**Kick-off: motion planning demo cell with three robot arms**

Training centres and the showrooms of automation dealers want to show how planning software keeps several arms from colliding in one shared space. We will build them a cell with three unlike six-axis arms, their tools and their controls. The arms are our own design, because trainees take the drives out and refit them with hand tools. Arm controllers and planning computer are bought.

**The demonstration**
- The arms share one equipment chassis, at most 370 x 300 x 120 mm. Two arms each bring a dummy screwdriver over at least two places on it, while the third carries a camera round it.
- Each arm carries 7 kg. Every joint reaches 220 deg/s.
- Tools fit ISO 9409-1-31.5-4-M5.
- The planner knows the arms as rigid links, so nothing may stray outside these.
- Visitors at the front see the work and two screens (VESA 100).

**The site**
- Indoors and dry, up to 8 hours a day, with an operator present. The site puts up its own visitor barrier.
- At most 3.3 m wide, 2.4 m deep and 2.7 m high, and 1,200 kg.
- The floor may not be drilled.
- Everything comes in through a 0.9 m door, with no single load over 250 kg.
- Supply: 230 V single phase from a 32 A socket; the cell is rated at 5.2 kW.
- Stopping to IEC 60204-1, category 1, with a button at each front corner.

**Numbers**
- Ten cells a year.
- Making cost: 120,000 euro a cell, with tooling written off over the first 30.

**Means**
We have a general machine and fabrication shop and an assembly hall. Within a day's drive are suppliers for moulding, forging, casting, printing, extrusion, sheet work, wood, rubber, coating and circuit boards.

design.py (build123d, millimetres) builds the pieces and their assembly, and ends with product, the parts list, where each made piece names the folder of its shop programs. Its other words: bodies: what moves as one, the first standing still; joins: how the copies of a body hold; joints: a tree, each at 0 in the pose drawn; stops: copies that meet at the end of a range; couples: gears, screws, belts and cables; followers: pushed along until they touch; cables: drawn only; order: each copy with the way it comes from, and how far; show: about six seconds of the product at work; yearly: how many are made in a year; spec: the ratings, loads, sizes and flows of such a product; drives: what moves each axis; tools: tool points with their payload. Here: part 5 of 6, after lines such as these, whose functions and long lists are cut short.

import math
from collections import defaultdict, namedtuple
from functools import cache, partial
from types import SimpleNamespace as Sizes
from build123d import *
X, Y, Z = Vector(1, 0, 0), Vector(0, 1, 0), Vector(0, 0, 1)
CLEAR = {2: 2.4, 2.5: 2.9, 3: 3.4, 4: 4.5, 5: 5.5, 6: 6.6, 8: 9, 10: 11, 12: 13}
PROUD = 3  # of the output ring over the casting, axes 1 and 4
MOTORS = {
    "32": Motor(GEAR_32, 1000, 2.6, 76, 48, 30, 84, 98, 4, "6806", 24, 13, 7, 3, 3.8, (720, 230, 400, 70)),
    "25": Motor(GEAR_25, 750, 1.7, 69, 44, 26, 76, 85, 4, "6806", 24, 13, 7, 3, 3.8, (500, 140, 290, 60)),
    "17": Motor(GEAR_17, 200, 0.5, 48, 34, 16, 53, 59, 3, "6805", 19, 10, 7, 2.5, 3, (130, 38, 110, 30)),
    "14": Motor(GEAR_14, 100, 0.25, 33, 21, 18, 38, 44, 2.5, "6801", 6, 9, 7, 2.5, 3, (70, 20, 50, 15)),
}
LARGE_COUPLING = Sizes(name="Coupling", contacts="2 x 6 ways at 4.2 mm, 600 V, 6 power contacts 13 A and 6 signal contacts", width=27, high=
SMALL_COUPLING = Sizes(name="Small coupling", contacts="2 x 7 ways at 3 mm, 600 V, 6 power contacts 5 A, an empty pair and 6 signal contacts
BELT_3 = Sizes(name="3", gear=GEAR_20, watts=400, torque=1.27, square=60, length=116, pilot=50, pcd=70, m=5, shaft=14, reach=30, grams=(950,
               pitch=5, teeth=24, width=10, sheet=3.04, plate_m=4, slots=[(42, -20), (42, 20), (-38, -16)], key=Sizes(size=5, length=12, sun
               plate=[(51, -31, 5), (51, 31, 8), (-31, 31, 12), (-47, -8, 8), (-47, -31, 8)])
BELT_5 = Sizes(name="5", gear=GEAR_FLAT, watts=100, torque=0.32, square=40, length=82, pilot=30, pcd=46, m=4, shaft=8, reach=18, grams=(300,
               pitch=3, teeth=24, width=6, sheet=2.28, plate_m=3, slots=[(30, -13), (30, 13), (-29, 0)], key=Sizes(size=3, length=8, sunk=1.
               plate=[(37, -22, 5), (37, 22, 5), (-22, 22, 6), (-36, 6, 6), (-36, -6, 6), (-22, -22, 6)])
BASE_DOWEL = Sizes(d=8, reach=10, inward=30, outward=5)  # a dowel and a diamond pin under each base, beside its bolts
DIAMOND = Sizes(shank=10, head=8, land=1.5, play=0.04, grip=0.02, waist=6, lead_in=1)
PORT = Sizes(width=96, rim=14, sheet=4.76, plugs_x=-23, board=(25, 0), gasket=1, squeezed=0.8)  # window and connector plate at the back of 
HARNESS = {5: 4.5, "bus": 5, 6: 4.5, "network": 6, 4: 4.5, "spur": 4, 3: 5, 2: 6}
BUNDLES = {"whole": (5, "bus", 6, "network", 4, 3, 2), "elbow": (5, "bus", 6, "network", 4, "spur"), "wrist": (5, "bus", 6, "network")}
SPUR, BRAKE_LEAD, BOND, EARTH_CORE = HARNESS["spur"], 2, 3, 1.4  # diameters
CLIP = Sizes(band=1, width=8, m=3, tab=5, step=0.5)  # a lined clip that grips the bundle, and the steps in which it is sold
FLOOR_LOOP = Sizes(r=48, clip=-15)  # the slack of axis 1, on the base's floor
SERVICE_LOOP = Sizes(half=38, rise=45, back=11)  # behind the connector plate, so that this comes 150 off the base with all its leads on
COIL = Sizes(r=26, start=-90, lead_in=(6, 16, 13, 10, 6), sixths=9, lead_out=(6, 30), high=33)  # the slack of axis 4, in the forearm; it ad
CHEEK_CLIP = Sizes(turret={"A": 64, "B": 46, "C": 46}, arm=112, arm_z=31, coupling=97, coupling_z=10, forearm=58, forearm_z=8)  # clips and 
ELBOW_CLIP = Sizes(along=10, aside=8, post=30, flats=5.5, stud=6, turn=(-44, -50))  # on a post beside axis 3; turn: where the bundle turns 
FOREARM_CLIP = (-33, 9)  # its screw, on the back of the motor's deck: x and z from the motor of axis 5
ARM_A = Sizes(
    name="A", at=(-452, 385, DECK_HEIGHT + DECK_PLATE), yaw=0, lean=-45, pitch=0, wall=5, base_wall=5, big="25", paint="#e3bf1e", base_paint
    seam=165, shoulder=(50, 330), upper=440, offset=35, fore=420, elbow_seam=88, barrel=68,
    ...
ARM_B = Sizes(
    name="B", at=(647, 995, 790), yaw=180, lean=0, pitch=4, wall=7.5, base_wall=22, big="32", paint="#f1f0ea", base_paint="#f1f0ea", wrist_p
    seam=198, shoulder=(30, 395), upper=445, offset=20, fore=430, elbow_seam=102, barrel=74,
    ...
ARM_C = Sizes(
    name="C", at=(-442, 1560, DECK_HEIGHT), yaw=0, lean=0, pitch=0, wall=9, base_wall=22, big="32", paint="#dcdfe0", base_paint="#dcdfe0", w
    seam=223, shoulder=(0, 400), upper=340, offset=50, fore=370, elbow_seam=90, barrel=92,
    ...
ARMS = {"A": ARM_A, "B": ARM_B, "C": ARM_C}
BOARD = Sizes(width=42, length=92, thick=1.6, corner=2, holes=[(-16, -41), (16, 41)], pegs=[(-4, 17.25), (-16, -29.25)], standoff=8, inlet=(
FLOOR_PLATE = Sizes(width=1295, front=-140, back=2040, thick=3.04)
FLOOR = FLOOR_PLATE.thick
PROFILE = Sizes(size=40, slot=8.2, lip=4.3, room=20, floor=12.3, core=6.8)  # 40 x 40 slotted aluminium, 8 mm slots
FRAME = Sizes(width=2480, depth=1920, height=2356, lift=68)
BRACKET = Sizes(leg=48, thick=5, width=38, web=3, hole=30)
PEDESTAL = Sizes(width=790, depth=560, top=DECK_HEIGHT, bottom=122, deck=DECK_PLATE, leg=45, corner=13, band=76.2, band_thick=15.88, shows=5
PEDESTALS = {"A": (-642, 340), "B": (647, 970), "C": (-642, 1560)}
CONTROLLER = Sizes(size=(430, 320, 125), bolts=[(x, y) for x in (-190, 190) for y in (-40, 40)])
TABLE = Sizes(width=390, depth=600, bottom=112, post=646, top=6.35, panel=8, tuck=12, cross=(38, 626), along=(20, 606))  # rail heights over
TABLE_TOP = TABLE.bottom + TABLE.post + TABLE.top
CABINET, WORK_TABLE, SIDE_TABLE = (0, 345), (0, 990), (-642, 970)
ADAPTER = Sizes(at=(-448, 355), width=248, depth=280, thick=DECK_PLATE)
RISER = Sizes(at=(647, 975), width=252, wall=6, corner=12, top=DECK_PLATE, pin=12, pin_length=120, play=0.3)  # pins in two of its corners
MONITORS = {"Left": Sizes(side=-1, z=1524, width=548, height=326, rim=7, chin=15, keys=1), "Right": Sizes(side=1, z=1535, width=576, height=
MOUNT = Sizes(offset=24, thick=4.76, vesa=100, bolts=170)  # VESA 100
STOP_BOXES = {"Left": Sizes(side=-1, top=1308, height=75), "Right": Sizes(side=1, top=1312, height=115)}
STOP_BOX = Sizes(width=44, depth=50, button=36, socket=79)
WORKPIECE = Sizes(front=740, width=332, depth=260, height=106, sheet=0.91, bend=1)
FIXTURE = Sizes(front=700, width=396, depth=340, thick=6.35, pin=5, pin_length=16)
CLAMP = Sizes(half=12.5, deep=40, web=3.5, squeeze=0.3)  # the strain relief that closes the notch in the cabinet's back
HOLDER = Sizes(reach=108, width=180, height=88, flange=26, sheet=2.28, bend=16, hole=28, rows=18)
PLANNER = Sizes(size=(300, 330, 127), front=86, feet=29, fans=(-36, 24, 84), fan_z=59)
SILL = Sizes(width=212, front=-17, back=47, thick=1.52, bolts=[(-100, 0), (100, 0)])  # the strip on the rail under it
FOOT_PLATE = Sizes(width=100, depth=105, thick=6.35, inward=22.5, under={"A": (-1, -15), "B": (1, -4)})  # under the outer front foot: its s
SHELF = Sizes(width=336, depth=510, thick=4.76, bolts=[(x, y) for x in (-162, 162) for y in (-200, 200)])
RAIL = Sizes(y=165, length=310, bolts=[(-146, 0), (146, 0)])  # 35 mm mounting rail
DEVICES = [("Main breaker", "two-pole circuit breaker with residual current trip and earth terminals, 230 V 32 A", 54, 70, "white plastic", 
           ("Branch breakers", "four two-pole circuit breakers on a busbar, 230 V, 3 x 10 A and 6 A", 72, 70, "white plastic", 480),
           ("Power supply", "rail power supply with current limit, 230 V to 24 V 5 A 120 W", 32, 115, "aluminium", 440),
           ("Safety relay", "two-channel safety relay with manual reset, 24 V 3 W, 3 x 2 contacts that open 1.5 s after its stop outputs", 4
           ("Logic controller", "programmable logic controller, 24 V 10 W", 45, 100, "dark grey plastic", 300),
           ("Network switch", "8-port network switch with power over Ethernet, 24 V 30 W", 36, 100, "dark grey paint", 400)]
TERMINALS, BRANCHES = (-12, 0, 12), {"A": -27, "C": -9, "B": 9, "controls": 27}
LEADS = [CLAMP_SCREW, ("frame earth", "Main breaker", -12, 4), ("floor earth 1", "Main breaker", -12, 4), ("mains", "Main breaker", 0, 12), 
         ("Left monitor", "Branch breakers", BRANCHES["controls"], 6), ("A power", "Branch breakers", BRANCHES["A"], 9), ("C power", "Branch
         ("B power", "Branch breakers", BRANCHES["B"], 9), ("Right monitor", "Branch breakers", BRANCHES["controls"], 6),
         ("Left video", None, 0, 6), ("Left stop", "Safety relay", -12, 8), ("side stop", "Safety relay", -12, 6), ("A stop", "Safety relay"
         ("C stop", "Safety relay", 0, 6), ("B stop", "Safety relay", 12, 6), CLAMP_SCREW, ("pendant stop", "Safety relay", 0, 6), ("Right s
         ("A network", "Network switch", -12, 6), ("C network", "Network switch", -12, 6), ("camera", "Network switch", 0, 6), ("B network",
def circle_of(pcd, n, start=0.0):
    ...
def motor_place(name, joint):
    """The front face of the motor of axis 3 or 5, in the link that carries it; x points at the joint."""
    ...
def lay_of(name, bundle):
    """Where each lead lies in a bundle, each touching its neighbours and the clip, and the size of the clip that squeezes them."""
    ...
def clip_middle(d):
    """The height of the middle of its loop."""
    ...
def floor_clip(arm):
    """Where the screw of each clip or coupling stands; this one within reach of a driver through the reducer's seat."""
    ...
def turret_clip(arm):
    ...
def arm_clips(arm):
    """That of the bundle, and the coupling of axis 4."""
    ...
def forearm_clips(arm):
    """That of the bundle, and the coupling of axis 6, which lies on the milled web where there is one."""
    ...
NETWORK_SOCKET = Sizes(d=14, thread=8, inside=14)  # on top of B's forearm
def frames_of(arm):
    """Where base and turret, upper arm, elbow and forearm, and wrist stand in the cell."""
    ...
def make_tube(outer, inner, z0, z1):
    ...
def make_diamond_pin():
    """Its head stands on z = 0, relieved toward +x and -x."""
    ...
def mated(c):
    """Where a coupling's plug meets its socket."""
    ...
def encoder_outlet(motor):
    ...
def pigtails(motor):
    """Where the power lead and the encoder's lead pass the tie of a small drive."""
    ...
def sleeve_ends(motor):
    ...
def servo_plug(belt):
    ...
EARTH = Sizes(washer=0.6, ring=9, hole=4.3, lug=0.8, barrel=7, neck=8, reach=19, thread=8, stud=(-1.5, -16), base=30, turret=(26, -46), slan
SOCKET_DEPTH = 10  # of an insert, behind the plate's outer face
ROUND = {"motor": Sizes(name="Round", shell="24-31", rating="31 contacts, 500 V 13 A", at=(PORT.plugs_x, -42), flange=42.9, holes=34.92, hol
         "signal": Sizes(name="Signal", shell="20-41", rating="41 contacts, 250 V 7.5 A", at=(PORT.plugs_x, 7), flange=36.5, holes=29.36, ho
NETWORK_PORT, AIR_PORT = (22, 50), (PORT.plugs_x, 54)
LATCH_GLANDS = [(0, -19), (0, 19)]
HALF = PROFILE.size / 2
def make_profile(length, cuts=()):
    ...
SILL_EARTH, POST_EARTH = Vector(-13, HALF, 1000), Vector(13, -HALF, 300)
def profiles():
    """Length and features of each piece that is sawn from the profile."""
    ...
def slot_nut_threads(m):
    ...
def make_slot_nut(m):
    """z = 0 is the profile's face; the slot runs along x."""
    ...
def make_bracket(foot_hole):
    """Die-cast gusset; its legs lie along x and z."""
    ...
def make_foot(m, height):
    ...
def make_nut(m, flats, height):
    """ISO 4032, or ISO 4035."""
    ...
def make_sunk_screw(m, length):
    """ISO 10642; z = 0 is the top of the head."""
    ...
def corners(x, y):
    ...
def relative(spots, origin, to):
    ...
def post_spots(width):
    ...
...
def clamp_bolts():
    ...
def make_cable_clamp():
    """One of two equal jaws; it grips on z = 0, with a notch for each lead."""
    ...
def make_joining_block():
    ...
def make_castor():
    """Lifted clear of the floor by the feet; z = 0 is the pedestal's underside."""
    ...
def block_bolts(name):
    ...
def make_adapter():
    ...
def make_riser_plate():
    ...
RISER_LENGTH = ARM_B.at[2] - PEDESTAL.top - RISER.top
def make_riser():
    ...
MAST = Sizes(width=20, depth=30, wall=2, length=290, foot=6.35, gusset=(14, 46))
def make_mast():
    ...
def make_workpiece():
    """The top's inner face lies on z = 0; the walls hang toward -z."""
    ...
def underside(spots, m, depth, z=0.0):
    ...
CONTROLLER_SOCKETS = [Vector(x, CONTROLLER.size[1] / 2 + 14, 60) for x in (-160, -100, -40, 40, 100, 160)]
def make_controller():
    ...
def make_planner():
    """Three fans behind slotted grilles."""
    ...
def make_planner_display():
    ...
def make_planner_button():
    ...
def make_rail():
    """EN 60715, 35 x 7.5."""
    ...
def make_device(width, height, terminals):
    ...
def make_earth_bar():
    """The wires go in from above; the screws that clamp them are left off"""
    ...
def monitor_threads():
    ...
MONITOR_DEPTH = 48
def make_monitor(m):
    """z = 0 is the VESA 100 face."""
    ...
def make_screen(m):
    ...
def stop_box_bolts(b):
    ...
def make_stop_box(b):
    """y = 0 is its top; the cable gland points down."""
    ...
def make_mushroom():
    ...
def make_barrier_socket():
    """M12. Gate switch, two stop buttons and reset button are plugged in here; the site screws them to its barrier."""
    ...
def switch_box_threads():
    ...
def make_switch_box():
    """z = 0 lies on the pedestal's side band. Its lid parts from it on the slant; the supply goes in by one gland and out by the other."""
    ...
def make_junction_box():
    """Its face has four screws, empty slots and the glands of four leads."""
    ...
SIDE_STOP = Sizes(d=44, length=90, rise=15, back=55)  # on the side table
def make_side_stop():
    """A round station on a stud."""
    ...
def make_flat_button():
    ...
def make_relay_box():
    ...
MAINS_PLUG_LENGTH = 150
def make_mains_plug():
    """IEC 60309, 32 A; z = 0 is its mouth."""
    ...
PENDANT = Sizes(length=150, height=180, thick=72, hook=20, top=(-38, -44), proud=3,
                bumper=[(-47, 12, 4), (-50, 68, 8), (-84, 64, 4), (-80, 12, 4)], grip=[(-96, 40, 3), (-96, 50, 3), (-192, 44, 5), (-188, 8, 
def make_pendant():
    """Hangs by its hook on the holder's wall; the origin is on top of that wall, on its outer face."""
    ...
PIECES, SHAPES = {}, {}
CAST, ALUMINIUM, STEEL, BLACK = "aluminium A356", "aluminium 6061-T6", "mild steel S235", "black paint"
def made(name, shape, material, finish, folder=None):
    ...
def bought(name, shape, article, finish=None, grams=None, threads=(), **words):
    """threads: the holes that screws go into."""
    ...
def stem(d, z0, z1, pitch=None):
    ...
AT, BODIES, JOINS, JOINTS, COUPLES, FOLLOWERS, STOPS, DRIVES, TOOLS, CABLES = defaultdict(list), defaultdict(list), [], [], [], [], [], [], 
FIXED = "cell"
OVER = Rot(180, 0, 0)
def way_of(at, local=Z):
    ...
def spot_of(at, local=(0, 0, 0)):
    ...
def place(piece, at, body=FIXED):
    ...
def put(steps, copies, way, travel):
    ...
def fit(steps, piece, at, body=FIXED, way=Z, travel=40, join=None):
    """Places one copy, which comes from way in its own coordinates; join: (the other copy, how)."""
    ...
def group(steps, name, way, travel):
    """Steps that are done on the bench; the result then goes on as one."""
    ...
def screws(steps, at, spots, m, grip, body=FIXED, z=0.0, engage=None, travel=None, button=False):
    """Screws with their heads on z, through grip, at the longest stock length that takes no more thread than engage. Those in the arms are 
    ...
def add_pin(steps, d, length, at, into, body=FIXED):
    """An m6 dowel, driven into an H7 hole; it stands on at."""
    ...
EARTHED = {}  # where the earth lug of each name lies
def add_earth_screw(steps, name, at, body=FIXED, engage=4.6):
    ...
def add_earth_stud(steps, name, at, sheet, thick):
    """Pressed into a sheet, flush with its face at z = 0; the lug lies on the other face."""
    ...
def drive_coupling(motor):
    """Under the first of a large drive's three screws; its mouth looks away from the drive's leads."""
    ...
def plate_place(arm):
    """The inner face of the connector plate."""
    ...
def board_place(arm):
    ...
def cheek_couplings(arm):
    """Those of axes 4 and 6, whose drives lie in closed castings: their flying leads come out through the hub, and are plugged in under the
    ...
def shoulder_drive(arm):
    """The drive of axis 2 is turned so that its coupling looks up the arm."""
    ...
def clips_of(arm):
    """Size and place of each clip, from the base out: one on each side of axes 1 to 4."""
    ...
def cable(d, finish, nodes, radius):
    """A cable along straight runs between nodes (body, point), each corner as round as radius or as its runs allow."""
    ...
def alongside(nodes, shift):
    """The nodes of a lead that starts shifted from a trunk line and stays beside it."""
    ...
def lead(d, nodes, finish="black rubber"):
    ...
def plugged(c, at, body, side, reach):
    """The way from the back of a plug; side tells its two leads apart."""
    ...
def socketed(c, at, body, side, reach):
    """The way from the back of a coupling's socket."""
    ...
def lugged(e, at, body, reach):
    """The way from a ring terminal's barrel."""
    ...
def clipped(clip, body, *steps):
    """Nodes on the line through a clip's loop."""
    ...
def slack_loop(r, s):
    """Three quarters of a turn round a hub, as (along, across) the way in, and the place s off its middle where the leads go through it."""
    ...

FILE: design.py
def add_harness(arm, bodies, faces):
    """The leads lie in a bundle that is clipped on both sides of axes 1 to 4, with a loop or coil between, which takes the joint's turn by opening and closing.
    Splices and plugs lie only where the bundle is at rest. The leads are threaded with bare crimped contacts, which then click into their plugs."""
    base, upper, elbow, wrist = frames_of(arm)
    frames, latched, clips, large, small = [base, base, upper, elbow, elbow, wrist], arm is ARM_A, clips_of(arm), LARGE_COUPLING, SMALL_COUPLING
    node = lambda k, x, y, z: (bodies[k], (frames[k] * Pos(x, y, z)).position)
    local = lambda k, at: (frames[k].inverse() * Pos(at[1])).position
    inward = lambda at, spot, z, reach: [(FIXED, (at * Pos(*spot, z + out)).position) for out in (0, reach)]
    big, (sx, sz), (r2, r3, r5), r1, up, edge = MOTORS[arm.big], arm.shoulder, arm.loops, FLOOR_LOOP.r, arm.offset, CLIP.width / 2
    x3 = motor_place(arm.name, 3).origin.X
    deck, low, top = turret_clip(arm).Y, floor_clip(arm).Z + clip_middle(clips.base[0]), arm.hump[1][1]
    over_2, over_3, over_5 = deck + clip_middle(clips.turret[0]), arm_clips(arm)[0].Y + clip_middle(clips.elbow[0]), forearm_clips(arm)[1].Y + 6.5
    plate, board = plate_place(arm) * OVER, board_place(arm)
    power, signal = [(x, -y) for x, y in ([(PORT.plugs_x, y) for _, y in LATCH_GLANDS] if latched else [r.at for r in ROUND.values()])]
    pins = SOCKET_DEPTH - PORT.sheet

    # The trunk line, link by link
    start, s = inward(plate, power, pins, 0)[0], SERVICE_LOOP
    (_, y0, z0), x0, z1 = local(0, start), arm.rear.x / 2 - s.back, arm.rear.port_z + s.rise
    service = [node(0, x0, y, z) for y, z in ((y0, z0), (-s.half, z0), (-s.half, z1), (0, z1), (s.half, z1), (s.half - 6, low))]
    floor_loop = [*clipped(clips.base, FIXED, 2 * edge, -edge), *(node(0, x, y, low) for x, y in ((r1, r1), (r1, -r1), (-r1, -r1), (-r1, 0), (0, 0)))]
    neck, level = node(1, sx - r2, over_2, top + 10), turret_clip(arm).Z
    in_turret = [node(0, 0, 0, arm.seam + PROUD + sleeve_ends(big)[0]), node(1, 0, 0, arm.seam + 11), node(1, 0, 0, top - 19), node(1, sx - r2, deck - 36, top - 24),
                 node(1, sx - r2, deck - 9, top - 24), neck, node(1, sx - r2, over_2, level), node(1, sx - r2, over_2, level + 2 * edge), node(1, sx - r2, over_2 + 6, level + 30)]
    loop_2 = [node(1, sx - v, over_2 + 6, sz + u) for u, v in slack_loop(r2, 8)]
    shoulder = clipped(clips.shoulder, bodies[2], -25, -edge, edge, 3 * edge)
    in_arm = [node(2, 50, local(2, shoulder[0]).Y, 20), node(2, 85, arm.run_y, CHEEK_CLIP.arm_z), node(2, x3 - 54, arm.run_y, CHEEK_CLIP.arm_z)]
    to_clip = clipped(clips.arm, bodies[2], arm_clips(arm)[0].X - x3 + 14, -2 * edge)
    loop_3 = [node(2, arm.upper - r3, over_3 + 5, r3), *(node(2, arm.upper + u, over_3 + 8, v) for u, v in slack_loop(r3, 8))]
    in_elbow = clipped(clips.elbow, bodies[3], -28, -edge, edge, 36)
    corner, *held, below = clipped(clips.forearm, bodies[4], COIL.high - FOREARM_CLIP[1], edge, -edge, -COIL.r - 4 - FOREARM_CLIP[1])
    x, coil, (xc, _, zc) = arm.elbow_seam + PROUD + sleeve_ends(MOTORS["17"])[1], [node(3, ELBOW_CLIP.turn[0], 0, up)], local(4, below)
    pitch = (xc - sum(COIL.lead_out) - sum(COIL.lead_in) - x) / COIL.sixths
    for k, advance in enumerate((*COIL.lead_in, *[pitch] * COIL.sixths)):
        x, (y, z) = x + advance, circle_of(COIL.r * min(k / 3, 1) * 4 / math.sqrt(3), 1, 60 * k + COIL.start)[0]
        coil.append(node(4, x, y, up + z))
    coil += [node(4, xc - COIL.lead_out[1], COIL.r, up + COIL.high), corner, *held, below, node(4, xc, -4, zc)]
    trunk = [start, *service, *floor_loop, *in_turret, *loop_2, *shoulder, *in_arm, *to_clip, *loop_3, *in_elbow, *coil, node(4, xc, COIL.r, zc)]

    def run(slot, first, last):
        """From node first to node last, in that lead's place in the bundle."""
        lays = {bundle: lay_of(arm.name, bundle)[0] for bundle in BUNDLES}
        beside = {bundle: alongside(trunk, Vector(way_of(plate, lay[slot]))) for bundle, lay in lays.items() if slot in lay}
        bundle_at = lambda n: "wrist" if n in (*to_clip, *coil) else "elbow" if n in (*loop_3, *in_elbow) else "whole"
        return [beside[bundle_at(trunk[k])][k] for k in range(trunk.index(first), trunk.index(last) + 1)]

    def spur(at, tail):
        """Spliced into the bus, under shrink tube, beside the node at."""
        lead(SPUR, [*run("bus", at, at), *tail])

    # Earth: the socket's contact, the drives' earth cores and the turret's bond meet in the plate's lug
    lug = [*lugged(EARTH, EARTHED[f"plate {arm.name}"], FIXED, 10), inward(plate, (EARTH.stud[0], -EARTH.stud[1] - EARTH.reach - 10), 0, 23)[1]]
    lead(BOND, [*lug, *inward(plate, (power[0] + 10, power[1] - 10), pins, 18)[::-1]], EARTH_COLOUR)
    lead(BOND, [*lug, node(0, x0 - 8, 5, z0 + 4), *run("bond", service[1], neck), *lugged(EARTH, EARTHED[f"turret {arm.name}"], bodies[1], 16)[::-1]], EARTH_COLOUR)

    # The bus, and the power lead and spur of each drive
    plug_1, plug_2 = (at * drive_coupling(big) * mated(large) for at in (faces[0], shoulder_drive(arm)))
    plug_3, plug_5 = upper * motor_place(arm.name, 3).location * servo_plug(BELT_3), elbow * motor_place(arm.name, 5).location * servo_plug(BELT_5)
    socket_4, socket_6 = cheek_couplings(arm)
    to_1 = lambda side: plugged(large, plug_1, FIXED, side, -x0 - 28)[::-1]
    to_4 = lambda side: plugged(small, socket_4 * mated(small), bodies[2], side, arm_clips(arm)[0].X - x3 + 4)[::-1]
    to_5 = lambda side: [node(4, xc - 3 * side - 3, 30, zc), *plugged(small, plug_5, bodies[4], side, 17 + 3 * side)[::-1]]
    to_6 = lambda side: [node(4, xc + 5, 24, zc), *plugged(small, socket_6 * mated(small), bodies[4], side, 46 + 4 * side)[::-1]]
    lead(HARNESS["bus"], [*inward(plate, signal, pins, 28), *inward(board, BOARD.inlet, BOARD.thick + 9, 16)[::-1]])
    lead(HARNESS["bus"], [*inward(board, BOARD.outlet, BOARD.thick + 9, 12), *run("bus", service[1], coil[-1])])
    lead(HARNESS[2], [*run(1, start, service[4]), *to_1(1)])
    spur(service[3], [node(0, x0 + 8, s.half - 12, z1), *to_1(-1)])
    lead(HARNESS[2], [*run(2, start, shoulder[-1]), node(2, 72, local(2, shoulder[0]).Y, 14), *plugged(large, plug_2, bodies[2], 1, 48)[::-1]])
    spur(in_arm[0], plugged(large, plug_2, bodies[2], -1, 34)[::-1])
    lead(HARNESS[3], [*run(3, start, in_arm[1]), *plugged(large, plug_3, bodies[2], -1, 16)[::-1]])
    spur(in_arm[1], plugged(large, plug_3, bodies[2], 1, 16)[::-1])
    lead(HARNESS[4], [*run(4, start, in_arm[2]), *to_4(-1)])
    spur(in_arm[2], to_4(1))
    lead(HARNESS[5], [*run(5, start, coil[-1]), *to_5(-1)])
    spur(coil[-1], to_5(1))
    lead(HARNESS[6], [*run(6, start, coil[-1]), *to_6(-1)])
    spur(coil[-1], to_6(1))
    if arm is ARM_B:
        x, z, z2 = arm.fitting[0], arm.fitting[1] - NETWORK_SOCKET.inside, arm.rear.port_z + NETWORK_PORT[1]
        turn = [node(0, x0 - 22, s.half, z2), node(0, x0 - 20, s.half, z0 + 22), node(0, x0 - 14, -s.half, z0 + 16)]
        lead(HARNESS["network"], [*inward(plate, (NETWORK_PORT[0], -NETWORK_PORT[1]), 12 - PORT.sheet, 38), *turn, *run("network", service[2], below), node(4, x, 0, zc), node(4, x, 0, z)])

    # The flying leads of axes 4 and 6, from their couplings round the loops to the drives
    loop_5 = [node(4, arm.fore - 20, over_5, up + r5), *(node(4, arm.fore + u, over_5, up + v) for u, v in slack_loop(r5, 3)), node(5, 0, 24, 0), node(5, -27, 13, -8)]
    for k, (side, slot) in enumerate(((-1, 4), (1, "spur"))):
        def ending(size, face, body, reach):
            tie = pigtails(MOTORS[size])[k]
            return [(body, (face * Pos(at)).position) for at in (tie - Z * reach, encoder_outlet(MOTORS[size]) if k else tie)]

        lead(HARNESS[slot], [*socketed(small, socket_4, bodies[2], side, 14), *run(slot, loop_3[0], in_elbow[-1]), *ending("17", faces[3], bodies[3], arm.elbow_seam - 30)])
        out, ahead = socketed(small, socket_6, bodies[4], side, 12)
        middle = socketed(small, socket_6, bodies[4], 0, 12)
        pair = alongside([*middle, *loop_5, node(5, -27, 0, 20)], (out[1] - middle[0][1]).normalized() * (HARNESS[6] / 2))
        lead(HARNESS[slot], [out, ahead, *pair[2:], *ending("14", faces[5], bodies[5], 25)])


# ================================================================ the cell's parts list and layout
PROFILE_METAL = "aluminium 6063-T6"
FEET = {"Frame foot": (12, 202), "Table foot": (8, 150), "Pedestal foot": (16, 165)}
NUTS = {4: (7, 3.2), 5: (8, 4.7), 8: (13, 6.8), 12: (18, 10.8), 16: (24, 14.8)}  # ISO 4032: across flats, height

def list_cell():
    for name, (length, cuts) in profiles().items():
        made(name, partial(make_profile, length, cuts), PROFILE_METAL, BLACK)
    for name in plates():
        material, finish = {"Joining plate": ("stainless steel 304", "stainless steel"), "Sign": ("acrylic", "white plastic"), "Mast foot": (ALUMINIUM, "aluminium"),
                            "Mast gusset": (ALUMINIUM, "aluminium"), "Cabinet sill": (STEEL, "#55575a paint"), "Side table top": (ALUMINIUM, "aluminium"), "Pedestal side": (STEEL, "#3a3b3d paint")}.get(name, (STEEL, BLACK))
        panel = name in ("Cabinet front", "Side table front", "Sign plate")
        made(name, partial(make_flat_piece, name), *(("acrylic", "black plastic") if panel else (material, finish)))
    for name in bands():
        made(name, partial(make_band, name), STEEL, BLACK)
    for name in SKIN_EARS:
        made(name, partial(make_skin, name), "steel DC01", "#b4b4b6 paint")
    made("Joining block", make_joining_block, ALUMINIUM, "aluminium")
    made("Pedestal leg", make_pedestal_leg, STEEL, BLACK)
    made("Cable holder", make_holder, "steel DC01", BLACK, "holder")
    made("Pendant holder", make_holder, "steel DC01", "#8f9092 paint", "holder")
    made("Adapter plate", make_adapter, STEEL, "#2c2d2f paint")
    made("Riser", make_riser, ALUMINIUM, "#c9cbd0 paint")
    made("Riser plate", make_riser_plate, STEEL, BLACK)
    made("Mast", make_mast, ALUMINIUM, "aluminium")
    made("Workpiece", make_workpiece, "galvanised steel DX51D", "#8b8e92 paint")
    made("Cable clamp", make_cable_clamp, "PA12", "black plastic")
    bought("Earth bar", make_earth_bar, f"brass earth bar, {EARTH_BAR.ways} ways, 6 mm2", "brass", material="brass")
    bought("Diamond pin", make_diamond_pin, f"hardened diamond locating pin, head {BASE_DOWEL.d - DIAMOND.play:g} x {DIAMOND.head}, shank {BASE_DOWEL.d} p6 x {DIAMOND.shank}", "steel", material="steel")
    bought("Earth stud", partial(make_tube, 4, 0, 0, 12), "STUD M4x12")
    for m in (4, 6, 8):
        bought(f"Slot nut M{m}", partial(make_slot_nut, m), f"slot nut M{m} for 8 mm slots", "zinc steel", threads=slot_nut_threads(m), material="steel")
    bought("Corner bracket", partial(make_bracket, CLEAR[8]), "die-cast corner bracket 48 x 48 for 40 mm profile", BLACK, material="aluminium")
    bought("Foot bracket", partial(make_bracket, CLEAR[12]), "die-cast corner bracket 48 x 48 for 40 mm profile, 13 mm hole", BLACK, material="aluminium")
    for m, (flats, height) in NUTS.items():
        bought(f"Nut M{m}", partial(make_nut, m, flats, height), f"ISO4032 M{m}")
    for name, (m, height) in FEET.items():
        bought(name, partial(make_foot, m, height), f"levelling foot M{m} x {height}, 56 mm pad with a non-slip rubber sole", "zinc steel", material="steel")
        PIECES[name]["threads"] = stem(m, 38, height)
    bought("Castor", make_castor, "castor 75 mm with M12 stem", "black plastic", 620, material="steel")
    PIECES["Castor"]["threads"] = stem(12, 0, 16)
    bought("Arm controller", make_controller, "six-axis robot controller with servo amplifiers, brake outputs and safety board, 230 V 1500 W", "dark grey paint", 13000, underside(CONTROLLER.bolts, 6, 12), material="steel")
    planner = "motion planning computer, 230 V 500 W"
    bought("Planner", make_planner, planner, BLACK, 7500, underside(PLANNER_BOLTS, 4, 10, -PLANNER.feet), material="steel")
    bought("Planner display", make_planner_display, planner, "#7fa8f5 plastic", 5, material="PC")
    bought("Planner button", make_planner_button, planner, "#3030f0 plastic", 3, material="PC")
    bought("Mounting rail", make_rail, "top-hat rail EN 60715 35 x 7.5", "zinc steel", material="steel")
    for name, article, width, height, finish, grams in DEVICES:
        bought(name, partial(make_device, width, height, BRANCHES.values() if name == "Branch breakers" else TERMINALS), article + ", with rail clip", finish, grams, material="PC")
    for side, m in MONITORS.items():
        article = f"monitor {m.width} x {m.height}, VESA 100, 230 V 25 W"
        bought(f"{side} monitor", partial(make_monitor, m), article, "black plastic", 3000, monitor_threads(), material="ABS")
        bought(f"{side} screen", partial(make_screen, m), article, "#a9c0ea plastic" if side == "Left" else "#5f8497 plastic", 500)
        station = f"emergency stop station, two opening contacts{' and 8-pole M12 socket' * (side == 'Right')}, 24 V 2 A"
        bought(f"{side} stop box", partial(make_stop_box, STOP_BOXES[side]), station, "#cfcdc6 plastic", 130, material="PC")
        bought(f"{side} stop button", make_mushroom, station, "#c8202a plastic", 20, material="PC")
    bought("Barrier socket", make_barrier_socket, station, "black plastic", 12, material="brass")
    station = "round emergency stop station on an M6 stud, two opening contacts, 24 V 2 A"
    bought("Side stop box", make_side_stop, station, "dark grey plastic", 120, material="PC")
    PIECES["Side stop box"]["threads"] = stem(6, 0, -10)
    bought("Side stop button", make_flat_button, station, "#c8202a plastic", 8, material="PC")
    bought("Mains switch box", make_switch_box, "lockable two-pole mains isolator box, 230 V 20 A", BLACK, 1400, switch_box_threads(), material="steel")
    bought("Junction box", make_junction_box, "signal junction box, 24 V 2 A", "white plastic", 600, material="ABS")
    bought("Relay box", make_relay_box, "signal relay box, 24 V 2 A", "#e6e2d6 plastic", 700, material="ABS")
    bought("Mains plug", make_mains_plug, "industrial plug IEC 60309, 230 V 32 A", "blue plastic", 240, material="PA6")
    pendant = "teach pendant with two-channel stop button, enabling switch and hook, 24 V 8 W"
    bought("Teach pendant", make_pendant, pendant, "black plastic", 1300, material="ABS")
    bought("Pendant stop button", make_flat_button, pendant, "#c8202a plastic", 8, material="PC")


def facing(origin, normal, x=None):
    """A place whose z is normal; on upright faces y is up, unless x is given."""
    return Plane(origin, x or Z.cross(normal), normal).location


def sunk_screws(steps, at, spots, m, length, z):
    piece = f"Countersunk screw M{m}x{length}"
    bought(piece, partial(make_sunk_screw, m, length), f"ISO10642 M{m}x{length}")
    put(steps, [place(piece, at * Pos(x, y, z)) for x, y in spots], way_of(at), length + 30)


def bolts(steps, at, spots, m, top, bottom):
    """Button screws with their heads on top and their nuts under bottom."""
    screws(steps, at, spots, m, top - bottom, z=top, engage=NUTS[m][1] + 1.5, button=True)
    put(steps, [place(f"Nut M{m}", at * Pos(x, y, bottom) * OVER) for x, y in spots], way_of(at, -Z), 15)


def add_member(steps, piece, at, nuts, way, travel):
    """A length of profile; those of the slot nuts (thread, place on the face, normal) that lie on it are slid in from the nearer end."""
    length, axis = profiles()[piece][0], Vector(way_of(at))
    nuts = [n for n in nuts if (n[1] - at.position).cross(axis).length < HALF + 0.1 and 0 < (n[1] - at.position).dot(axis) < length]
    bench = group(steps, f"{piece} {len(AT[piece]) + 1}", way, travel) if nuts else steps
    member = put(bench, [place(piece, at)], way, travel)[0]
    for m, spot, normal in sorted(nuts, key=lambda n: abs((n[1] - at.position).dot(axis) - length / 2)):
        s = (spot - at.position).dot(axis)
        fit(bench, f"Slot nut M{m}", facing(spot, normal, axis), way=X if s > length / 2 else -X, travel=min(s, length - s) + 20)
    return member


def add_feet(steps, piece, spots, rail=None, plates=()):
    """rail: the underside of a rail that rests on a nut on each stem. plates: the foot plate under a spot, if it has one."""
    m, height = FEET[piece]
    for x, y in spots:
        under = dict(plates).get((x, y))
        if rail:
            fit(steps, f"Nut M{m}", Pos(x, y, rail) * OVER, travel=20)
        fit(steps, piece, Pos(x, y, FLOOR + FOOT_PLATE.thick * bool(under)), way=-Z, travel=height, join=(under or floor_under(x), "rests"))


def floor_under(x):
    return f"Floor plate-{1 + (x > 0)}"


def add_pedestal(order, name):
    p, at, feet, plates = PEDESTAL, Pos(*PEDESTALS[name], 0), relative(foot_spots(), PEDESTALS[name], (0, 0)), {}
    if name in FOOT_PLATE.under:
        side, shift = FOOT_PLATE.under[name]
        x, y = feet[side + 1]
        plates[x, y] = fit(order, "Foot plate", Pos(x + shift, y + FOOT_PLATE.inward, FLOOR), join=(floor_under(x), "rests"))
    steps, low, high = group(order, f"pedestal {name}", Z, 800), p.bottom + p.deck, p.top - p.deck
    floor = fit(steps, "Pedestal floor", at * Pos(0, 0, p.bottom))
    legs = {(x > 0, y > 0): fit(steps, "Pedestal leg", at * Pos(x, y, low), join=(floor, "weld")) for x, y in foot_spots()}
    sides = [(n, at * facing(n * (p.depth if n.Y else p.width) / 2, n)) for n in (-Y, X, Y, -X)]
    for n, side in sides:
        for z, turn in ((low, 180), (high, 0)):
            band = fit(steps, ("Pedestal grid band" if name == "B" else "Pedestal band") if n.Y else "Pedestal side band", side * Pos(0, z, 0) * Rot(0, 0, turn))
            JOINS.extend([band, leg, "weld"] for (right, back), leg in legs.items() if Vector(right - 0.5, back - 0.5).dot(n) > 0)
    add_feet(steps, "Pedestal foot", feet, p.bottom, plates)
    put(steps, [place("Castor", at * Pos(x, y, p.bottom)) for x, y in CASTOR_SPOTS], -Z, 40)
    fit(steps, "Arm controller", at * Pos(0, 0, low), travel=600)
    screws(steps, at * OVER, CONTROLLER.bolts, 6, p.deck, z=-p.bottom)
    add_earth_screw(steps, name, at * Pos(*PEDESTAL_EARTH, low))
    outer = {"A": -X, "B": X}.get(name)
    for n, side in sides:
        if n == (outer or -X):
            fit(steps, "Mains switch box", side * Pos(0, high + SWITCH_BOLTS[0][1] + 40, 0))
            screws(steps, side * Pos(0, high, 0) * Rot(0, 180, 0), SWITCH_BOLTS, 6, p.band_thick, z=p.band_thick, engage=10, travel=60)
    fit(steps, "Pedestal top", at * Pos(0, 0, high), travel=120)
    sunk_screws(steps, at, deck_bolts(), 6, 30, p.top)
    for n, side in sides:
        middle = side * Pos(0, SKIN_MIDDLE, 0) * Rot(0, 0, 180 * (name == "B" and n.X != 0))
        bench = group(steps, f"side of pedestal {name}", n, 80) if outer and n == outer else steps
        skin = "Pedestal skin B" if name == "B" else "Pedestal skin"
        fit(bench, skin if n.Y else "Pedestal side", middle, travel=80)
        if bench is not steps:
            hook = side * Pos(0, SKIN_MIDDLE + HOLDER_LEVEL * (1 if name == "A" else -1), p.side)
            fit(bench, "Cable holder" if name == "A" else "Pendant holder", hook)
            bolts(bench, hook, HOLDER_BOLTS, 4, HOLDER.sheet, -p.side)
        screws(steps, middle, skin_bolts(skin) if n.Y else SIDE_BOLTS, 4, p.skin if n.Y else p.side, z=p.skin if n.Y else p.side, engage=7, button=True)


def add_sign_panel(steps, piece, at, way, travel):
    bench, sign = group(steps, "sign panel", way_of(at, way), travel), at * Pos(0, SIGN_Z - PANEL_Z, TABLE.panel)
    fit(bench, piece, at)
    fit(bench, "Sign", sign * Pos(0, 64, 3), join=(fit(bench, "Sign plate", sign), "glue"))
    bolts(bench, sign, SIGN_BOLTS, 5, 3, -TABLE.panel)


def add_bolted_panel(steps, piece, at, way, travel):
    bench = group(steps, piece.lower(), way_of(at, way), travel)
    fit(bench, piece, at)
    bolts(bench, at, SIDE_TABLE_BOLTS, 5, TABLE.panel, 0)


def add_earthed_panel(steps, piece, at, thick):
    """Its lug lies on the inner face, with the barrel down or forward."""
    bench = group(steps, f"{piece.lower()} panel", way_of(at), 40)
    panel = fit(bench, piece, at)
    add_earth_stud(bench, piece, at * Pos(*PANEL_EARTH[piece], thick) * Rot(0, 0, -90) * OVER, panel, thick)
    return panel


def front_corners():
    """The brackets on which the cabinet's front stands."""
    return [facing((CABINET[0] + s * (TABLE.width / 2 - PROFILE.size), CABINET[1] - TABLE.depth / 2 + HALF, TABLE.bottom + TABLE.cross[0] + HALF), Z, X * -s) for s in (-1, 1)]


def add_table(order, name, centre, width, top, front=None, nuts=()):
    """Two end frames joined by side rails; the front panel lies in the slots."""
    t, at, x, y = TABLE, Pos(*centre, TABLE.bottom), width / 2 - HALF, TABLE.depth / 2 - HALF
    steps, cross = group(order, name, Z, 900), "Table cross rail" if width == TABLE.width else "Side table cross rail"
    draw = lambda steps, face, levels: screws(steps, face, [(0, z) for z in levels], 8, PROFILE.size - PROFILE.floor, z=HALF - PROFILE.floor, engage=18, button=True)

    def end_frame(s, way):
        bench = group(steps, f"{name} {'front' if s < 0 else 'back'}", way, 60)
        turned = Rot(0, 0, 180 * (s < 0))  # each post's earth thread looks inward
        add_member(bench, "Table post", at * Pos(-x, s * y, 0) * turned, nuts, -X, 30)
        feet, under = [(centre[0] + side * (x - HALF - BRACKET.hole), centre[1] + s * y) for side in (-1, 1)], t.bottom + t.cross[0] - HALF
        for z, slotted in zip(t.cross, (feet, [])):
            add_member(bench, cross, at * facing((HALF - x, s * y, z), X, Y), [*nuts, *((8, Vector(*foot, under), -Z) for foot in slotted)], X, 30)
        brackets = front_corners() if name == "cabinet" and s < 0 else []
        for corner in brackets:
            fit(bench, "Corner bracket", corner)
            screws(bench, corner, [(BRACKET.hole, 0)], 8, BRACKET.thick, z=BRACKET.thick, engage=11.5, travel=70)
        if front and s < 0:
            (add_sign_panel if brackets else add_bolted_panel)(bench, front, Pos(*centre, PANEL_Z) * facing((0, t.panel / 2 - y, 0), -Y), X, width)
        add_member(bench, "Table post", at * Pos(x, s * y, 0) * turned, nuts, X, 30)
        for side in (-1, 1):
            draw(bench, at * facing((side * x, s * y, 0), X * side), t.cross)
        for corner in brackets:
            screws(bench, corner * Pos(0, 0, BRACKET.hole) * Rot(0, 90, 0), [(0, 0)], 8, BRACKET.thick, z=BRACKET.thick, engage=11.5, travel=70)
        add_feet(bench, "Table foot", feet, under)

    end_frame(-1, -Y)
    for side in (-1, 1):
        for z in t.along:
            add_member(steps, "Table side rail", at * facing((side * x, side * (HALF - y), z), Y * side, X * -side), nuts, Y, 30)
    if name == "cabinet":
        add_electrics(steps)
    end_frame(1, Y)
    for side, s in corners(1, 1):
        draw(steps, at * facing((side * x, s * y, 0), Y * s), t.along)
    plate = add_earthed_panel(steps, top, at * Pos(0, 0, t.post), t.top) if top in PANEL_EARTH else fit(steps, top, at * Pos(0, 0, t.post))
    sunk_screws(steps, at, post_spots(width), 8, 20, t.post + t.top)
    return steps, plate


SHELF_AT = Pos(*CABINET, TABLE.bottom + TABLE.along[0] + HALF)
EARTH_BAR_AT = SHELF_AT * Pos(*EARTH_BAR.at, SHELF.thick)


def device_places():
    x, out = -sum(d[2] + 1 for d in DEVICES) / 2, {}
    for name, _, width, height, *_ in DEVICES:
        out[name], x = (SHELF_AT * Pos(x + width / 2, RAIL.y, SHELF.thick), height), x + width + 1
    return out


def add_electrics(steps):
    bench = group(steps, "electrics", Y, TABLE.depth)
    fit(bench, "Cabinet shelf", SHELF_AT)
    planner = Pos(*planner_centre(), SHELF_AT.position.Z + SHELF.thick + PLANNER.feet)
    front = planner * facing((0, -PLANNER.size[1] / 2, 0), -Y)
    put(bench, [place("Planner", planner), place("Planner display", front), place("Planner button", front * Pos(-124, 31, 0))], Z, 30)
    screws(bench, planner * OVER, PLANNER_BOLTS, 4, SHELF.thick, z=PLANNER.feet + SHELF.thick)
    rail = fit(bench, "Mounting rail", SHELF_AT * Pos(0, RAIL.y, SHELF.thick))
    screws(bench, SHELF_AT * Pos(0, RAIL.y, SHELF.thick), RAIL.bolts, 4, 1, z=1, engage=5, button=True)
    add_earth_screw(bench, "shelf", SHELF_AT * Pos(*SHELF_EARTH, SHELF.thick))
    fit(bench, "Earth bar", EARTH_BAR_AT, travel=20)
    screws(bench, EARTH_BAR_AT, EARTH_BAR.bolts, 4, EARTH_BAR.high, z=EARTH_BAR.high, engage=5)
    for name, (at, _) in device_places().items():
        fit(bench, name, at, way=X, travel=RAIL.length + 50, join=(rail, "clamp"))
    screws(steps, SHELF_AT, SHELF.bolts, 4, SHELF.thick, z=SHELF.thick, engage=5.5, button=True)


def add_floor(order):
    fp = FLOOR_PLATE
    for k, s in enumerate((-1, 1), 1):
        steps, at = group(order, f"floor {k}", Z, 20), Pos(s * (fp.width / 2 + 0.5), (fp.front + fp.back) / 2, 0)
        add_earth_stud(steps, f"floor {k}", at * Pos(*FLOOR_EARTH, 0), fit(steps, "Floor plate", at), FLOOR)


CLAMP_AT = Pos(CABINET[0], CABINET[1] + TABLE.depth / 2 - HALF, TABLE.bottom + TABLE.cross[0] + HALF + CLAMP.half)


def add_cabinet(order):
    """Steel on all sides of the mains terminals but the front. The clamp's screws look up, and are reached through the service panel's opening."""
    t, middle = TABLE, Vector(*CABINET, TABLE.bottom + sum(TABLE.along) / 2)
    panels = [("Cabinet back", facing((CABINET[0], CABINET[1] + t.depth / 2, PANEL_Z), Y), BACK_BOLTS),
              *((piece, facing(middle + way * (t.width / 2), way), SERVICE_BOLTS) for piece, way in (("Cabinet side", -X), ("Service panel", X)))]
    sill, nut = Pos(CABINET[0], *tuple(front_corners()[0].position)[1:]), lambda m, at, spot, way=Z: (m, Vector(spot_of(at, spot)), Vector(way_of(at, way)))
    nuts = [nut(6, at, (x, y, 0)) for _, at, spots in panels for x, y in spots] + [nut(4, CLAMP_AT, (x, y, -CLAMP.half)) for x, y in clamp_bolts()] + [nut(4, sill, (x, y, 0)) for x, y in SILL.bolts]
    nuts += [nut(8, corner, along * BRACKET.hole, way) for corner in front_corners() for along, way in ((X, Z), (Z, X))]
    steps, _ = add_table(order, "cabinet", CABINET, t.width, "Cabinet top", "Cabinet front", nuts)
    fit(steps, "Cabinet sill", sill, way=-Y, travel=80)
    screws(steps, sill, SILL.bolts, 4, SILL.thick, z=SILL.thick, engage=9, button=True)
    fit(steps, "Cable clamp", CLAMP_AT * OVER, way=-Y, travel=60)
    fit(steps, "Cable clamp", CLAMP_AT, way=Y, travel=60)
    screws(steps, CLAMP_AT, clamp_bolts(), 4, 2 * CLAMP.half, z=CLAMP.half, engage=10)
    for side in (-1, 1):
        post = Vector(CABINET[0] + side * (t.width / 2 - HALF), CLAMP_AT.position.Y, t.bottom)
        add_earth_screw(steps, f"post {side}", facing(post + POST_EARTH, -Y, -Z))
    for piece, at, spots in panels:
        add_earthed_panel(steps, piece, at, SERVICE_SHEET)
        screws(steps, at, spots, 6, SERVICE_SHEET, z=SERVICE_SHEET, engage=11.5, button=True)


def add_furniture(order):
    p, t = PEDESTAL, TABLE
    front, low, high = PEDESTALS["B"][1] - p.depth / 2, p.bottom + p.deck + 31, p.top - p.deck - 31
    post_x = WORK_TABLE[0] + t.width / 2 - HALF
    toward = {"A": Y, "C": -Y}
    ties = [(facing(Vector(*PEDESTALS[n], high) + way * TIE.column + side * (p.width / 2), side, -way), TIE_REACH[n], side) for n, way in toward.items() for side in (-X, X)]
    between = Pos(WORK_TABLE[0] - t.width / 2 + HALF - TIE_SPAN / 2, WORK_TABLE[1], t.bottom)
    links, ends = [between * Pos(0, 0, t.along[0] + HALF), between * Pos(0, 0, t.along[1] - HALF) * OVER], corners(TIE_SPAN / 2, TIE.along)
    joints = [(facing((post_x + JOIN_REACH, y, z), way, X), way) for y, way in ((front, -Y), (front + t.depth, Y)) for z in (low, high)]
    nuts = [(6, Vector(spot_of(at, X * -reach)), side) for at, reach, side in ties] + [(6, Vector(spot_of(at, (x, y, 0))), Vector(way_of(at))) for at in links for x, y in ends]
    nuts += [(6, Vector(spot_of(at, X * -JOIN_REACH)), way) for at, way in joints] + [(6, SIDE_STOP_AT.position, -X)]
    add_floor(order)
    steps, top = add_table(order, "side table", SIDE_TABLE, p.width, "Side table top", "Side table front", nuts)
    mast = Pos(*MAST_AT, TABLE_TOP)
    bench = group(steps, "mast", Z, 30)
    foot = fit(bench, "Mast foot", mast)
    tube = fit(bench, "Mast", mast * Pos(0, 0, MAST.foot), join=(foot, "weld"))
    JOINS.append([fit(bench, "Mast gusset", mast * facing((MAST.width / 2, MAST.foot / 2, MAST.foot), -Y), join=(foot, "weld")), tube, "weld"])
    put(steps, [place("Side stop box", SIDE_STOP_AT), place("Side stop button", SIDE_STOP_AT * Pos(0, SIDE_STOP.rise, SIDE_STOP.length))], -X, 30)
    screws(steps, mast, MAST_BOLTS, 6, MAST.foot, z=MAST.foot, engage=8)
    fit(steps, "Relay box", Pos(RELAY_BOX_AT), join=(top, "rests"))
    for name in PEDESTALS:
        add_pedestal(order, name)
    for at, reach, _ in ties:
        fit(order, "Pedestal tie", at, travel=20)
        screws(order, at, JOIN_BOLTS, 6, TIE.thick, z=TIE.thick, engage=10, travel=25)
        screws(order, at, [(-reach, 0)], 6, TIE.thick, z=TIE.thick, engage=11.5, travel=25)
    steps, top = add_table(order, "work table", WORK_TABLE, t.width, "Work table top", None, nuts)
    fixture = Pos(*fixture_centre(), TABLE_TOP)
    plate = fit(steps, "Fixture plate", fixture)
    screws(steps, fixture, FIXTURE_BOLTS, 6, FIXTURE.thick, z=FIXTURE.thick, engage=8)
    for x, y in FIXTURE_PINS:
        add_pin(steps, FIXTURE.pin, FIXTURE.pin_length, fixture * Pos(x, y, 0), plate)
    fit(steps, "Workpiece", Pos(0, WORKPIECE.front + WORKPIECE.depth / 2, TABLE_TOP + FIXTURE.thick + WORKPIECE.height - WORKPIECE.sheet), join=(plate, "rests"))
    for at in links:
        fit(order, "Table tie", at, travel=30)
        screws(order, at, ends, 6, TIE.thick, z=TIE.thick, engage=11.5, travel=25)
    add_cabinet(order)
    for at, way in joints:
        block = JOIN_BLOCK.thick * (way == Y)
        if block:
            fit(order, "Joining block", at * Pos(0, 0, -block), travel=20)
        fit(order, "Joining plate", at, travel=20)
        screws(order, at, JOIN_BOLTS, 6, 4.76 + block, z=4.76, engage=10.5, travel=25 + block)
        screws(order, at, [(-JOIN_REACH, 0)], 6, 4.76, z=4.76, engage=11.5, travel=25)
    fit(order, "Junction box", Pos(JUNCTION_AT), join=("Pedestal top-1", "rests"))
    adapter, riser = Pos(*ADAPTER.at, p.top), Pos(*RISER.at, p.top)
    add_diamond_pin(order, "A", p.top, "Pedestal top-1")
    plate = fit(order, "Adapter plate", adapter)
    add_base_dowels(order, "A", 40, plate)  # the dowel goes on into the deck
    screws(order, adapter, block_bolts("A"), 10, ADAPTER.thick - 10.5, z=ADAPTER.thick - 10.5, engage=18)
    for x, y in riser_pins():
        add_pin(order, RISER.pin, RISER.pin_length, riser * Pos(x, y, -RISER.pin), "Pedestal top-2")
    fit(order, "Riser", riser, travel=RISER.pin_length)
    plate = fit(order, "Riser plate", riser * Pos(0, 0, RISER_LENGTH))
    screws(order, riser, block_bolts("B"), 10, RISER_LENGTH + RISER.top - 10.5, z=RISER_LENGTH + RISER.top - 10.5, engage=18)
    add_base_dowels(order, "B", 20, plate)
    add_base_dowels(order, "C", 20, "Pedestal top-3")


def add_diamond_pin(order, name, z, into):
    dowel_at, at = (Vector(x, y, z) for x, y in dowel_spots(name))
    fit(order, "Diamond pin", facing(at, Z, dowel_at - at), join=(into, "press"))


def add_base_dowels(order, name, length, into):
    foot = ARMS[name].at[2]
    add_pin(order, BASE_DOWEL.d, length, Pos(*dowel_spots(name)[0], foot + BASE_DOWEL.reach - length), into)
    add_diamond_pin(order, name, foot, into)


JUNCTION_AT, RELAY_BOX_AT, MAINS_PLUG_AT = Vector(-988, 342, PEDESTAL.top), Vector(-470, 1090, TABLE_TOP), Vector(-40, 2030, FLOOR + 34)
SIDE_STOP_AT = facing((SIDE_TABLE[0] - PEDESTAL.width / 2, SIDE_TABLE[1] - TABLE.depth / 2 + SIDE_STOP.back, TABLE.bottom + TABLE.along[1]), -X)
POST_X = FRAME.width / 2 - HALF


def monitor_place(m):
    return facing((m.side * (POST_X - MOUNT.offset), 0, m.z), -Y)


def stop_box_place(b):
    return facing((b.side * POST_X, 0, b.top), -Y)


def add_frame(order):
    """It goes on as one here; on site it is screwed together round the cell"""
    f, steps = FRAME, group(order, "frame", Z, FRAME.height)
    near, far, low, high = HALF, f.depth - HALF, f.lift + HALF, f.lift + f.height - HALF
    nuts, brackets = defaultdict(list), []
    for sx in (-1, 1):
        for y, sy in ((near, -1), (far, 1)):
            for z, sz in ((low, -1), (high, 1)):
                node = Vector(sx * POST_X, y, z)
                members = [(X * -sx, ("x", y, z)), (Y * -sy, ("y", sx, z)), (Z * -sz, ("z", sx, y))]
                for (u, first), (v, second) in ((members[0], members[2]), (members[1], members[2]), (members[0], members[1])):
                    corner, footed = node + (u + v) * HALF, first[0] == "x" and second[0] == "z" and sz < 0
                    brackets.append((facing(corner, v, u), footed))
                    nuts[second].append((8, corner + v * BRACKET.hole, u))
                    nuts[first] += [] if footed else [(8, corner + u * BRACKET.hole, v)]
    for name, m in MONITORS.items():
        b = STOP_BOXES[name]
        nuts["z", m.side, near] += [(6, Vector(m.side * POST_X, 0, m.z + s * MOUNT.bolts / 2), -Y) for s in (-1, 1)] + [(4, Vector(b.side * POST_X, 0, b.top + z), -Y) for _, z in stop_box_bolts(b)]
    for y in (near, far):
        add_member(steps, "Frame sill rail", facing((HALF - POST_X, y, low), X, Y), nuts["x", y, low], Z, 60)
    for sx in (-1, 1):
        for y in (near, far):
            add_member(steps, "Frame post", Pos(sx * POST_X, y, f.lift), nuts["z", sx, y], X * sx, 60)
    for y in (near, far):
        add_member(steps, "Frame head rail", facing((-f.width / 2, y, high), X, Y), nuts["x", y, high], Z, 60)
    for sx in (-1, 1):
        for z in (low, high):
            add_member(steps, "Frame side rail", facing((sx * POST_X, near + HALF, z), Y, X), nuts["y", sx, z], X * sx, 60)
    for at, footed in brackets:
        fit(steps, "Foot bracket" if footed else "Corner bracket", at, way=(X + Z).normalized(), travel=60)
        screws(steps, at * Pos(0, 0, BRACKET.hole) * Rot(0, 90, 0), [(0, 0)], 8, BRACKET.thick, z=BRACKET.thick, engage=11.5, travel=70)
        if footed:
            add_feet(steps, "Frame foot", [spot_of(at, X * BRACKET.hole)[:2]], f.lift)
            fit(steps, "Nut M12", at * Pos(BRACKET.hole, 0, BRACKET.thick), travel=120)
        else:
            screws(steps, at, [(BRACKET.hole, 0)], 8, BRACKET.thick, z=BRACKET.thick, engage=11.5, travel=70)
    add_earth_screw(steps, "frame", AT["Frame sill rail"][1] * Plane(SILL_EARTH, Z, Y).location)
    for name, m in MONITORS.items():
        at, b = monitor_place(m), STOP_BOXES[name]
        plate = at * Rot(0, 0, 180 * (m.side < 0))
        fit(steps, "Monitor plate", plate)
        screws(steps, plate, [(MOUNT.offset, s * MOUNT.bolts / 2) for s in (-1, 1)], 6, MOUNT.thick, z=MOUNT.thick, engage=11.5, button=True)
        put(steps, [place(f"{name} monitor", at * Pos(0, 0, MOUNT.thick)), place(f"{name} screen", at * Pos(0, 0, MOUNT.thick + MONITOR_DEPTH - 3))], -Y, 60)
        screws(steps, at * OVER, corners(MOUNT.vesa / 2, MOUNT.vesa / 2), 4, MOUNT.thick, travel=80)
        at = stop_box_place(b)
        station = [place(f"{name} stop box", at), place(f"{name} stop button", at * Pos(0, -STOP_BOX.button, STOP_BOX.depth))]
        put(steps, station + ([place("Barrier socket", at * Pos(0, -STOP_BOX.socket, STOP_BOX.depth))] if name == "Right" else []), -Y, 60)
        screws(steps, at, stop_box_bolts(b), 4, STOP_BOX.depth - 7, z=STOP_BOX.depth - 7, engage=10)
    fit(order, "Mains plug", facing(MAINS_PLUG_AT, Y), travel=MAINS_PLUG_LENGTH, join=("Floor plate-1", "rests"))
    back, front = Vector(-30, PENDANT.top[0], 0), Vector(-30, PENDANT.top[1], PENDANT.thick + 4)
    button = pendant_place() * Plane((back + 2 * front) / 3, X, (front - back).cross(X)).location
    order.append({"put": [place("Teach pendant", pendant_place()), place("Pendant stop button", button)], "path": [[0, 0, PENDANT.hook + 1], [120, 0, 0]]})
    JOINS.append(["Teach pendant-1", "Pendant holder-1", "rests"])  # by its hook, which reaches down behind the wall


def pendant_place():
    return AT["Pendant holder"][0] * Pos(0, HOLDER.height - HOLDER.hole, HOLDER.reach)


# ================================================================ the cell's wiring
CABLE_LANE = (CABINET[1] + SIDE_TABLE[1]) / 2  # between the feet of the cabinet and those of the tables
EARTH_COLOUR = "#9aa04a green and yellow rubber"


def wire(d, *points, finish="black rubber"):
    cable(d, finish, [(FIXED, p) for p in points], 9 * d)


def terminal(device, x, row=-1, rise=0):
    """Into a rail device from above; the back row is 1, the front row -1. rise: over the other wires of that row."""
    at, height = device_places()[device]
    foot = at.position + Vector(x, 35 * row, height - 18)
    return [foot, Vector(foot.X, foot.Y, SHELF_AT.position.Z + 160 - 20 * row + rise)]


def from_cabinet(name):
    """From its terminal over the rail, out through the clamp, and down to the floor."""
    lane, (_, device, x, d) = next(pair for pair in zip(lanes(), LEADS) if pair[1][0] == name)
    back, z, (_, y, level) = PLANNER.front + PLANNER.size[1], SHELF_AT.position.Z + 50, CLAMP_AT.position
    top = terminal(device, x, rise=12 * (name == "Left monitor")) if device else [Vector(lane, back + out, z + rise) for out, rise in ((0, 0), (30, 0), (30, 130))]
    return [*top, (lane, y - 58, top[-1].Z), *((lane, y + v, level) for v in (-58, -HALF, HALF, 58)), (lane, CABLE_LANE, FLOOR + d / 2)]


def from_lug(at):
    return [(at * Pos(EARTH.reach + out, 0, EARTH.barrel / 2)).position for out in (0, 34)]

def to_controller(name, k, d):
    """Along the floor, up through the window in the pedestal's floor and into a socket."""
    socket = Vector(*PEDESTALS[name], PEDESTAL.bottom + PEDESTAL.deck) + CONTROLLER_SOCKETS[k]
    return [(socket.X, socket.Y + 46, FLOOR + d / 2), socket + Y * 46, socket]


def behind(name, x, k, d):
    """From the top of a pedestal, over its back edge and down to its controller."""
    y = PEDESTALS[name][1] + PEDESTAL.depth / 2 + 24
    return [*[(x, y - 70, PEDESTAL.top + 24)] * (name == "C"), (x, y, PEDESTAL.top + 30), (x, y, FLOOR + d / 2), *to_controller(name, k, d)]


def plug_end(arm, x, y, z, out):
    return [(plate_place(arm) * Pos(x, y, PORT.sheet + z + reach)).position for reach in (0, out)]


def add_arm_cables():
    top, edge, grey = PEDESTAL.top, PEDESTALS["B"][0] + PEDESTAL.width / 2 + 22, "#75787c rubber"
    for k, (_, y) in enumerate(LATCH_GLANDS):
        wire(14, *plug_end(ARM_A, PORT.plugs_x, y, 124, 44 + 14 * k), (-760 - 20 * k, 440 - 15 * k, top + 7), (-910, 480 - 20 * k, top + 7), (-1010 + 22 * k, 520, top + 30),
             (-1000 + 22 * k, 590, top + 190 - 20 * k), *behind("A", -975 + 22 * k, k, 14))
    foot = Vector(ARM_A.at)
    wire(4, *from_lug(EARTHED["arm A"]), foot + (-190, -70, -10), foot + (-250, -40, 55), foot + (-280, 20, 30), foot + (-290, 60, -10), *behind("A", -780, 2, 4), finish=EARTH_COLOUR)
    for k, (x, y) in enumerate(r.at for r in ROUND.values()):
        wire(14, *plug_end(ARM_B, x, y, 130, 85 + 15 * k), (edge + 14 * k, 1190, top + 10), (edge + 14 * k, 1175, FLOOR + 7), (900, 1150, FLOOR + 7), *to_controller("B", 5 - k, 14), finish=grey)
        wire(14, *plug_end(ARM_C, x, y, 130, 70), (-860 - 20 * k, 1700, top + 7), *behind("C", -880 - 20 * k, k, 14))
    start, out = from_lug(EARTHED["arm B"])
    wire(4, start, out, (out.X + 30, out.Y + 40, top + 2), (edge - 60, 1205, top + 2), (edge, 1205, top + 12), (edge, 1205, FLOOR + 2), (900, 1165, FLOOR + 2), *to_controller("B", 5, 4), finish=EARTH_COLOUR)
    start, out = from_lug(EARTHED["arm C"])
    wire(4, start, out, (-720, out.Y, top + 2), (-920, 1700, top + 2), *behind("C", -925, 0, 4), finish=EARTH_COLOUR)
    wire(6, *plug_end(ARM_B, *NETWORK_PORT, 48, 70), (1040, 1030, top + 190), (edge, 1160, top + 20), (edge, 1160, FLOOR + 3), (330, 1000, FLOOR + 3), (60, 790, FLOOR + 3), (60, CABLE_LANE, FLOOR + 3),
         *from_cabinet("camera")[::-1], finish="#1d4a4a rubber")
    for k, y in enumerate((-50, 0, 50, 100)):
        start = JUNCTION_AT + (52, y, 25)
        wire(7, start, start + X * 45, (-800 + 9 * k, 350 + 22 * k, top + 12), (-770 + 9 * k, 500, top + 22), *behind("A", -700 + 9 * k, 5, 7))


def up_the_post(side, d, inward):
    """Along the floor to a front post, and up its back."""
    x, y = side * (POST_X - inward), PROFILE.size + d / 2 + 1
    return [(side * 330, CABLE_LANE, FLOOR + d / 2), (side * 1130, CABLE_LANE - 400 * (side > 0), FLOOR + d / 2), (side * 1150, 200, FLOOR + d / 2), (side * 1170, 110, 170), (x, y, 300)]
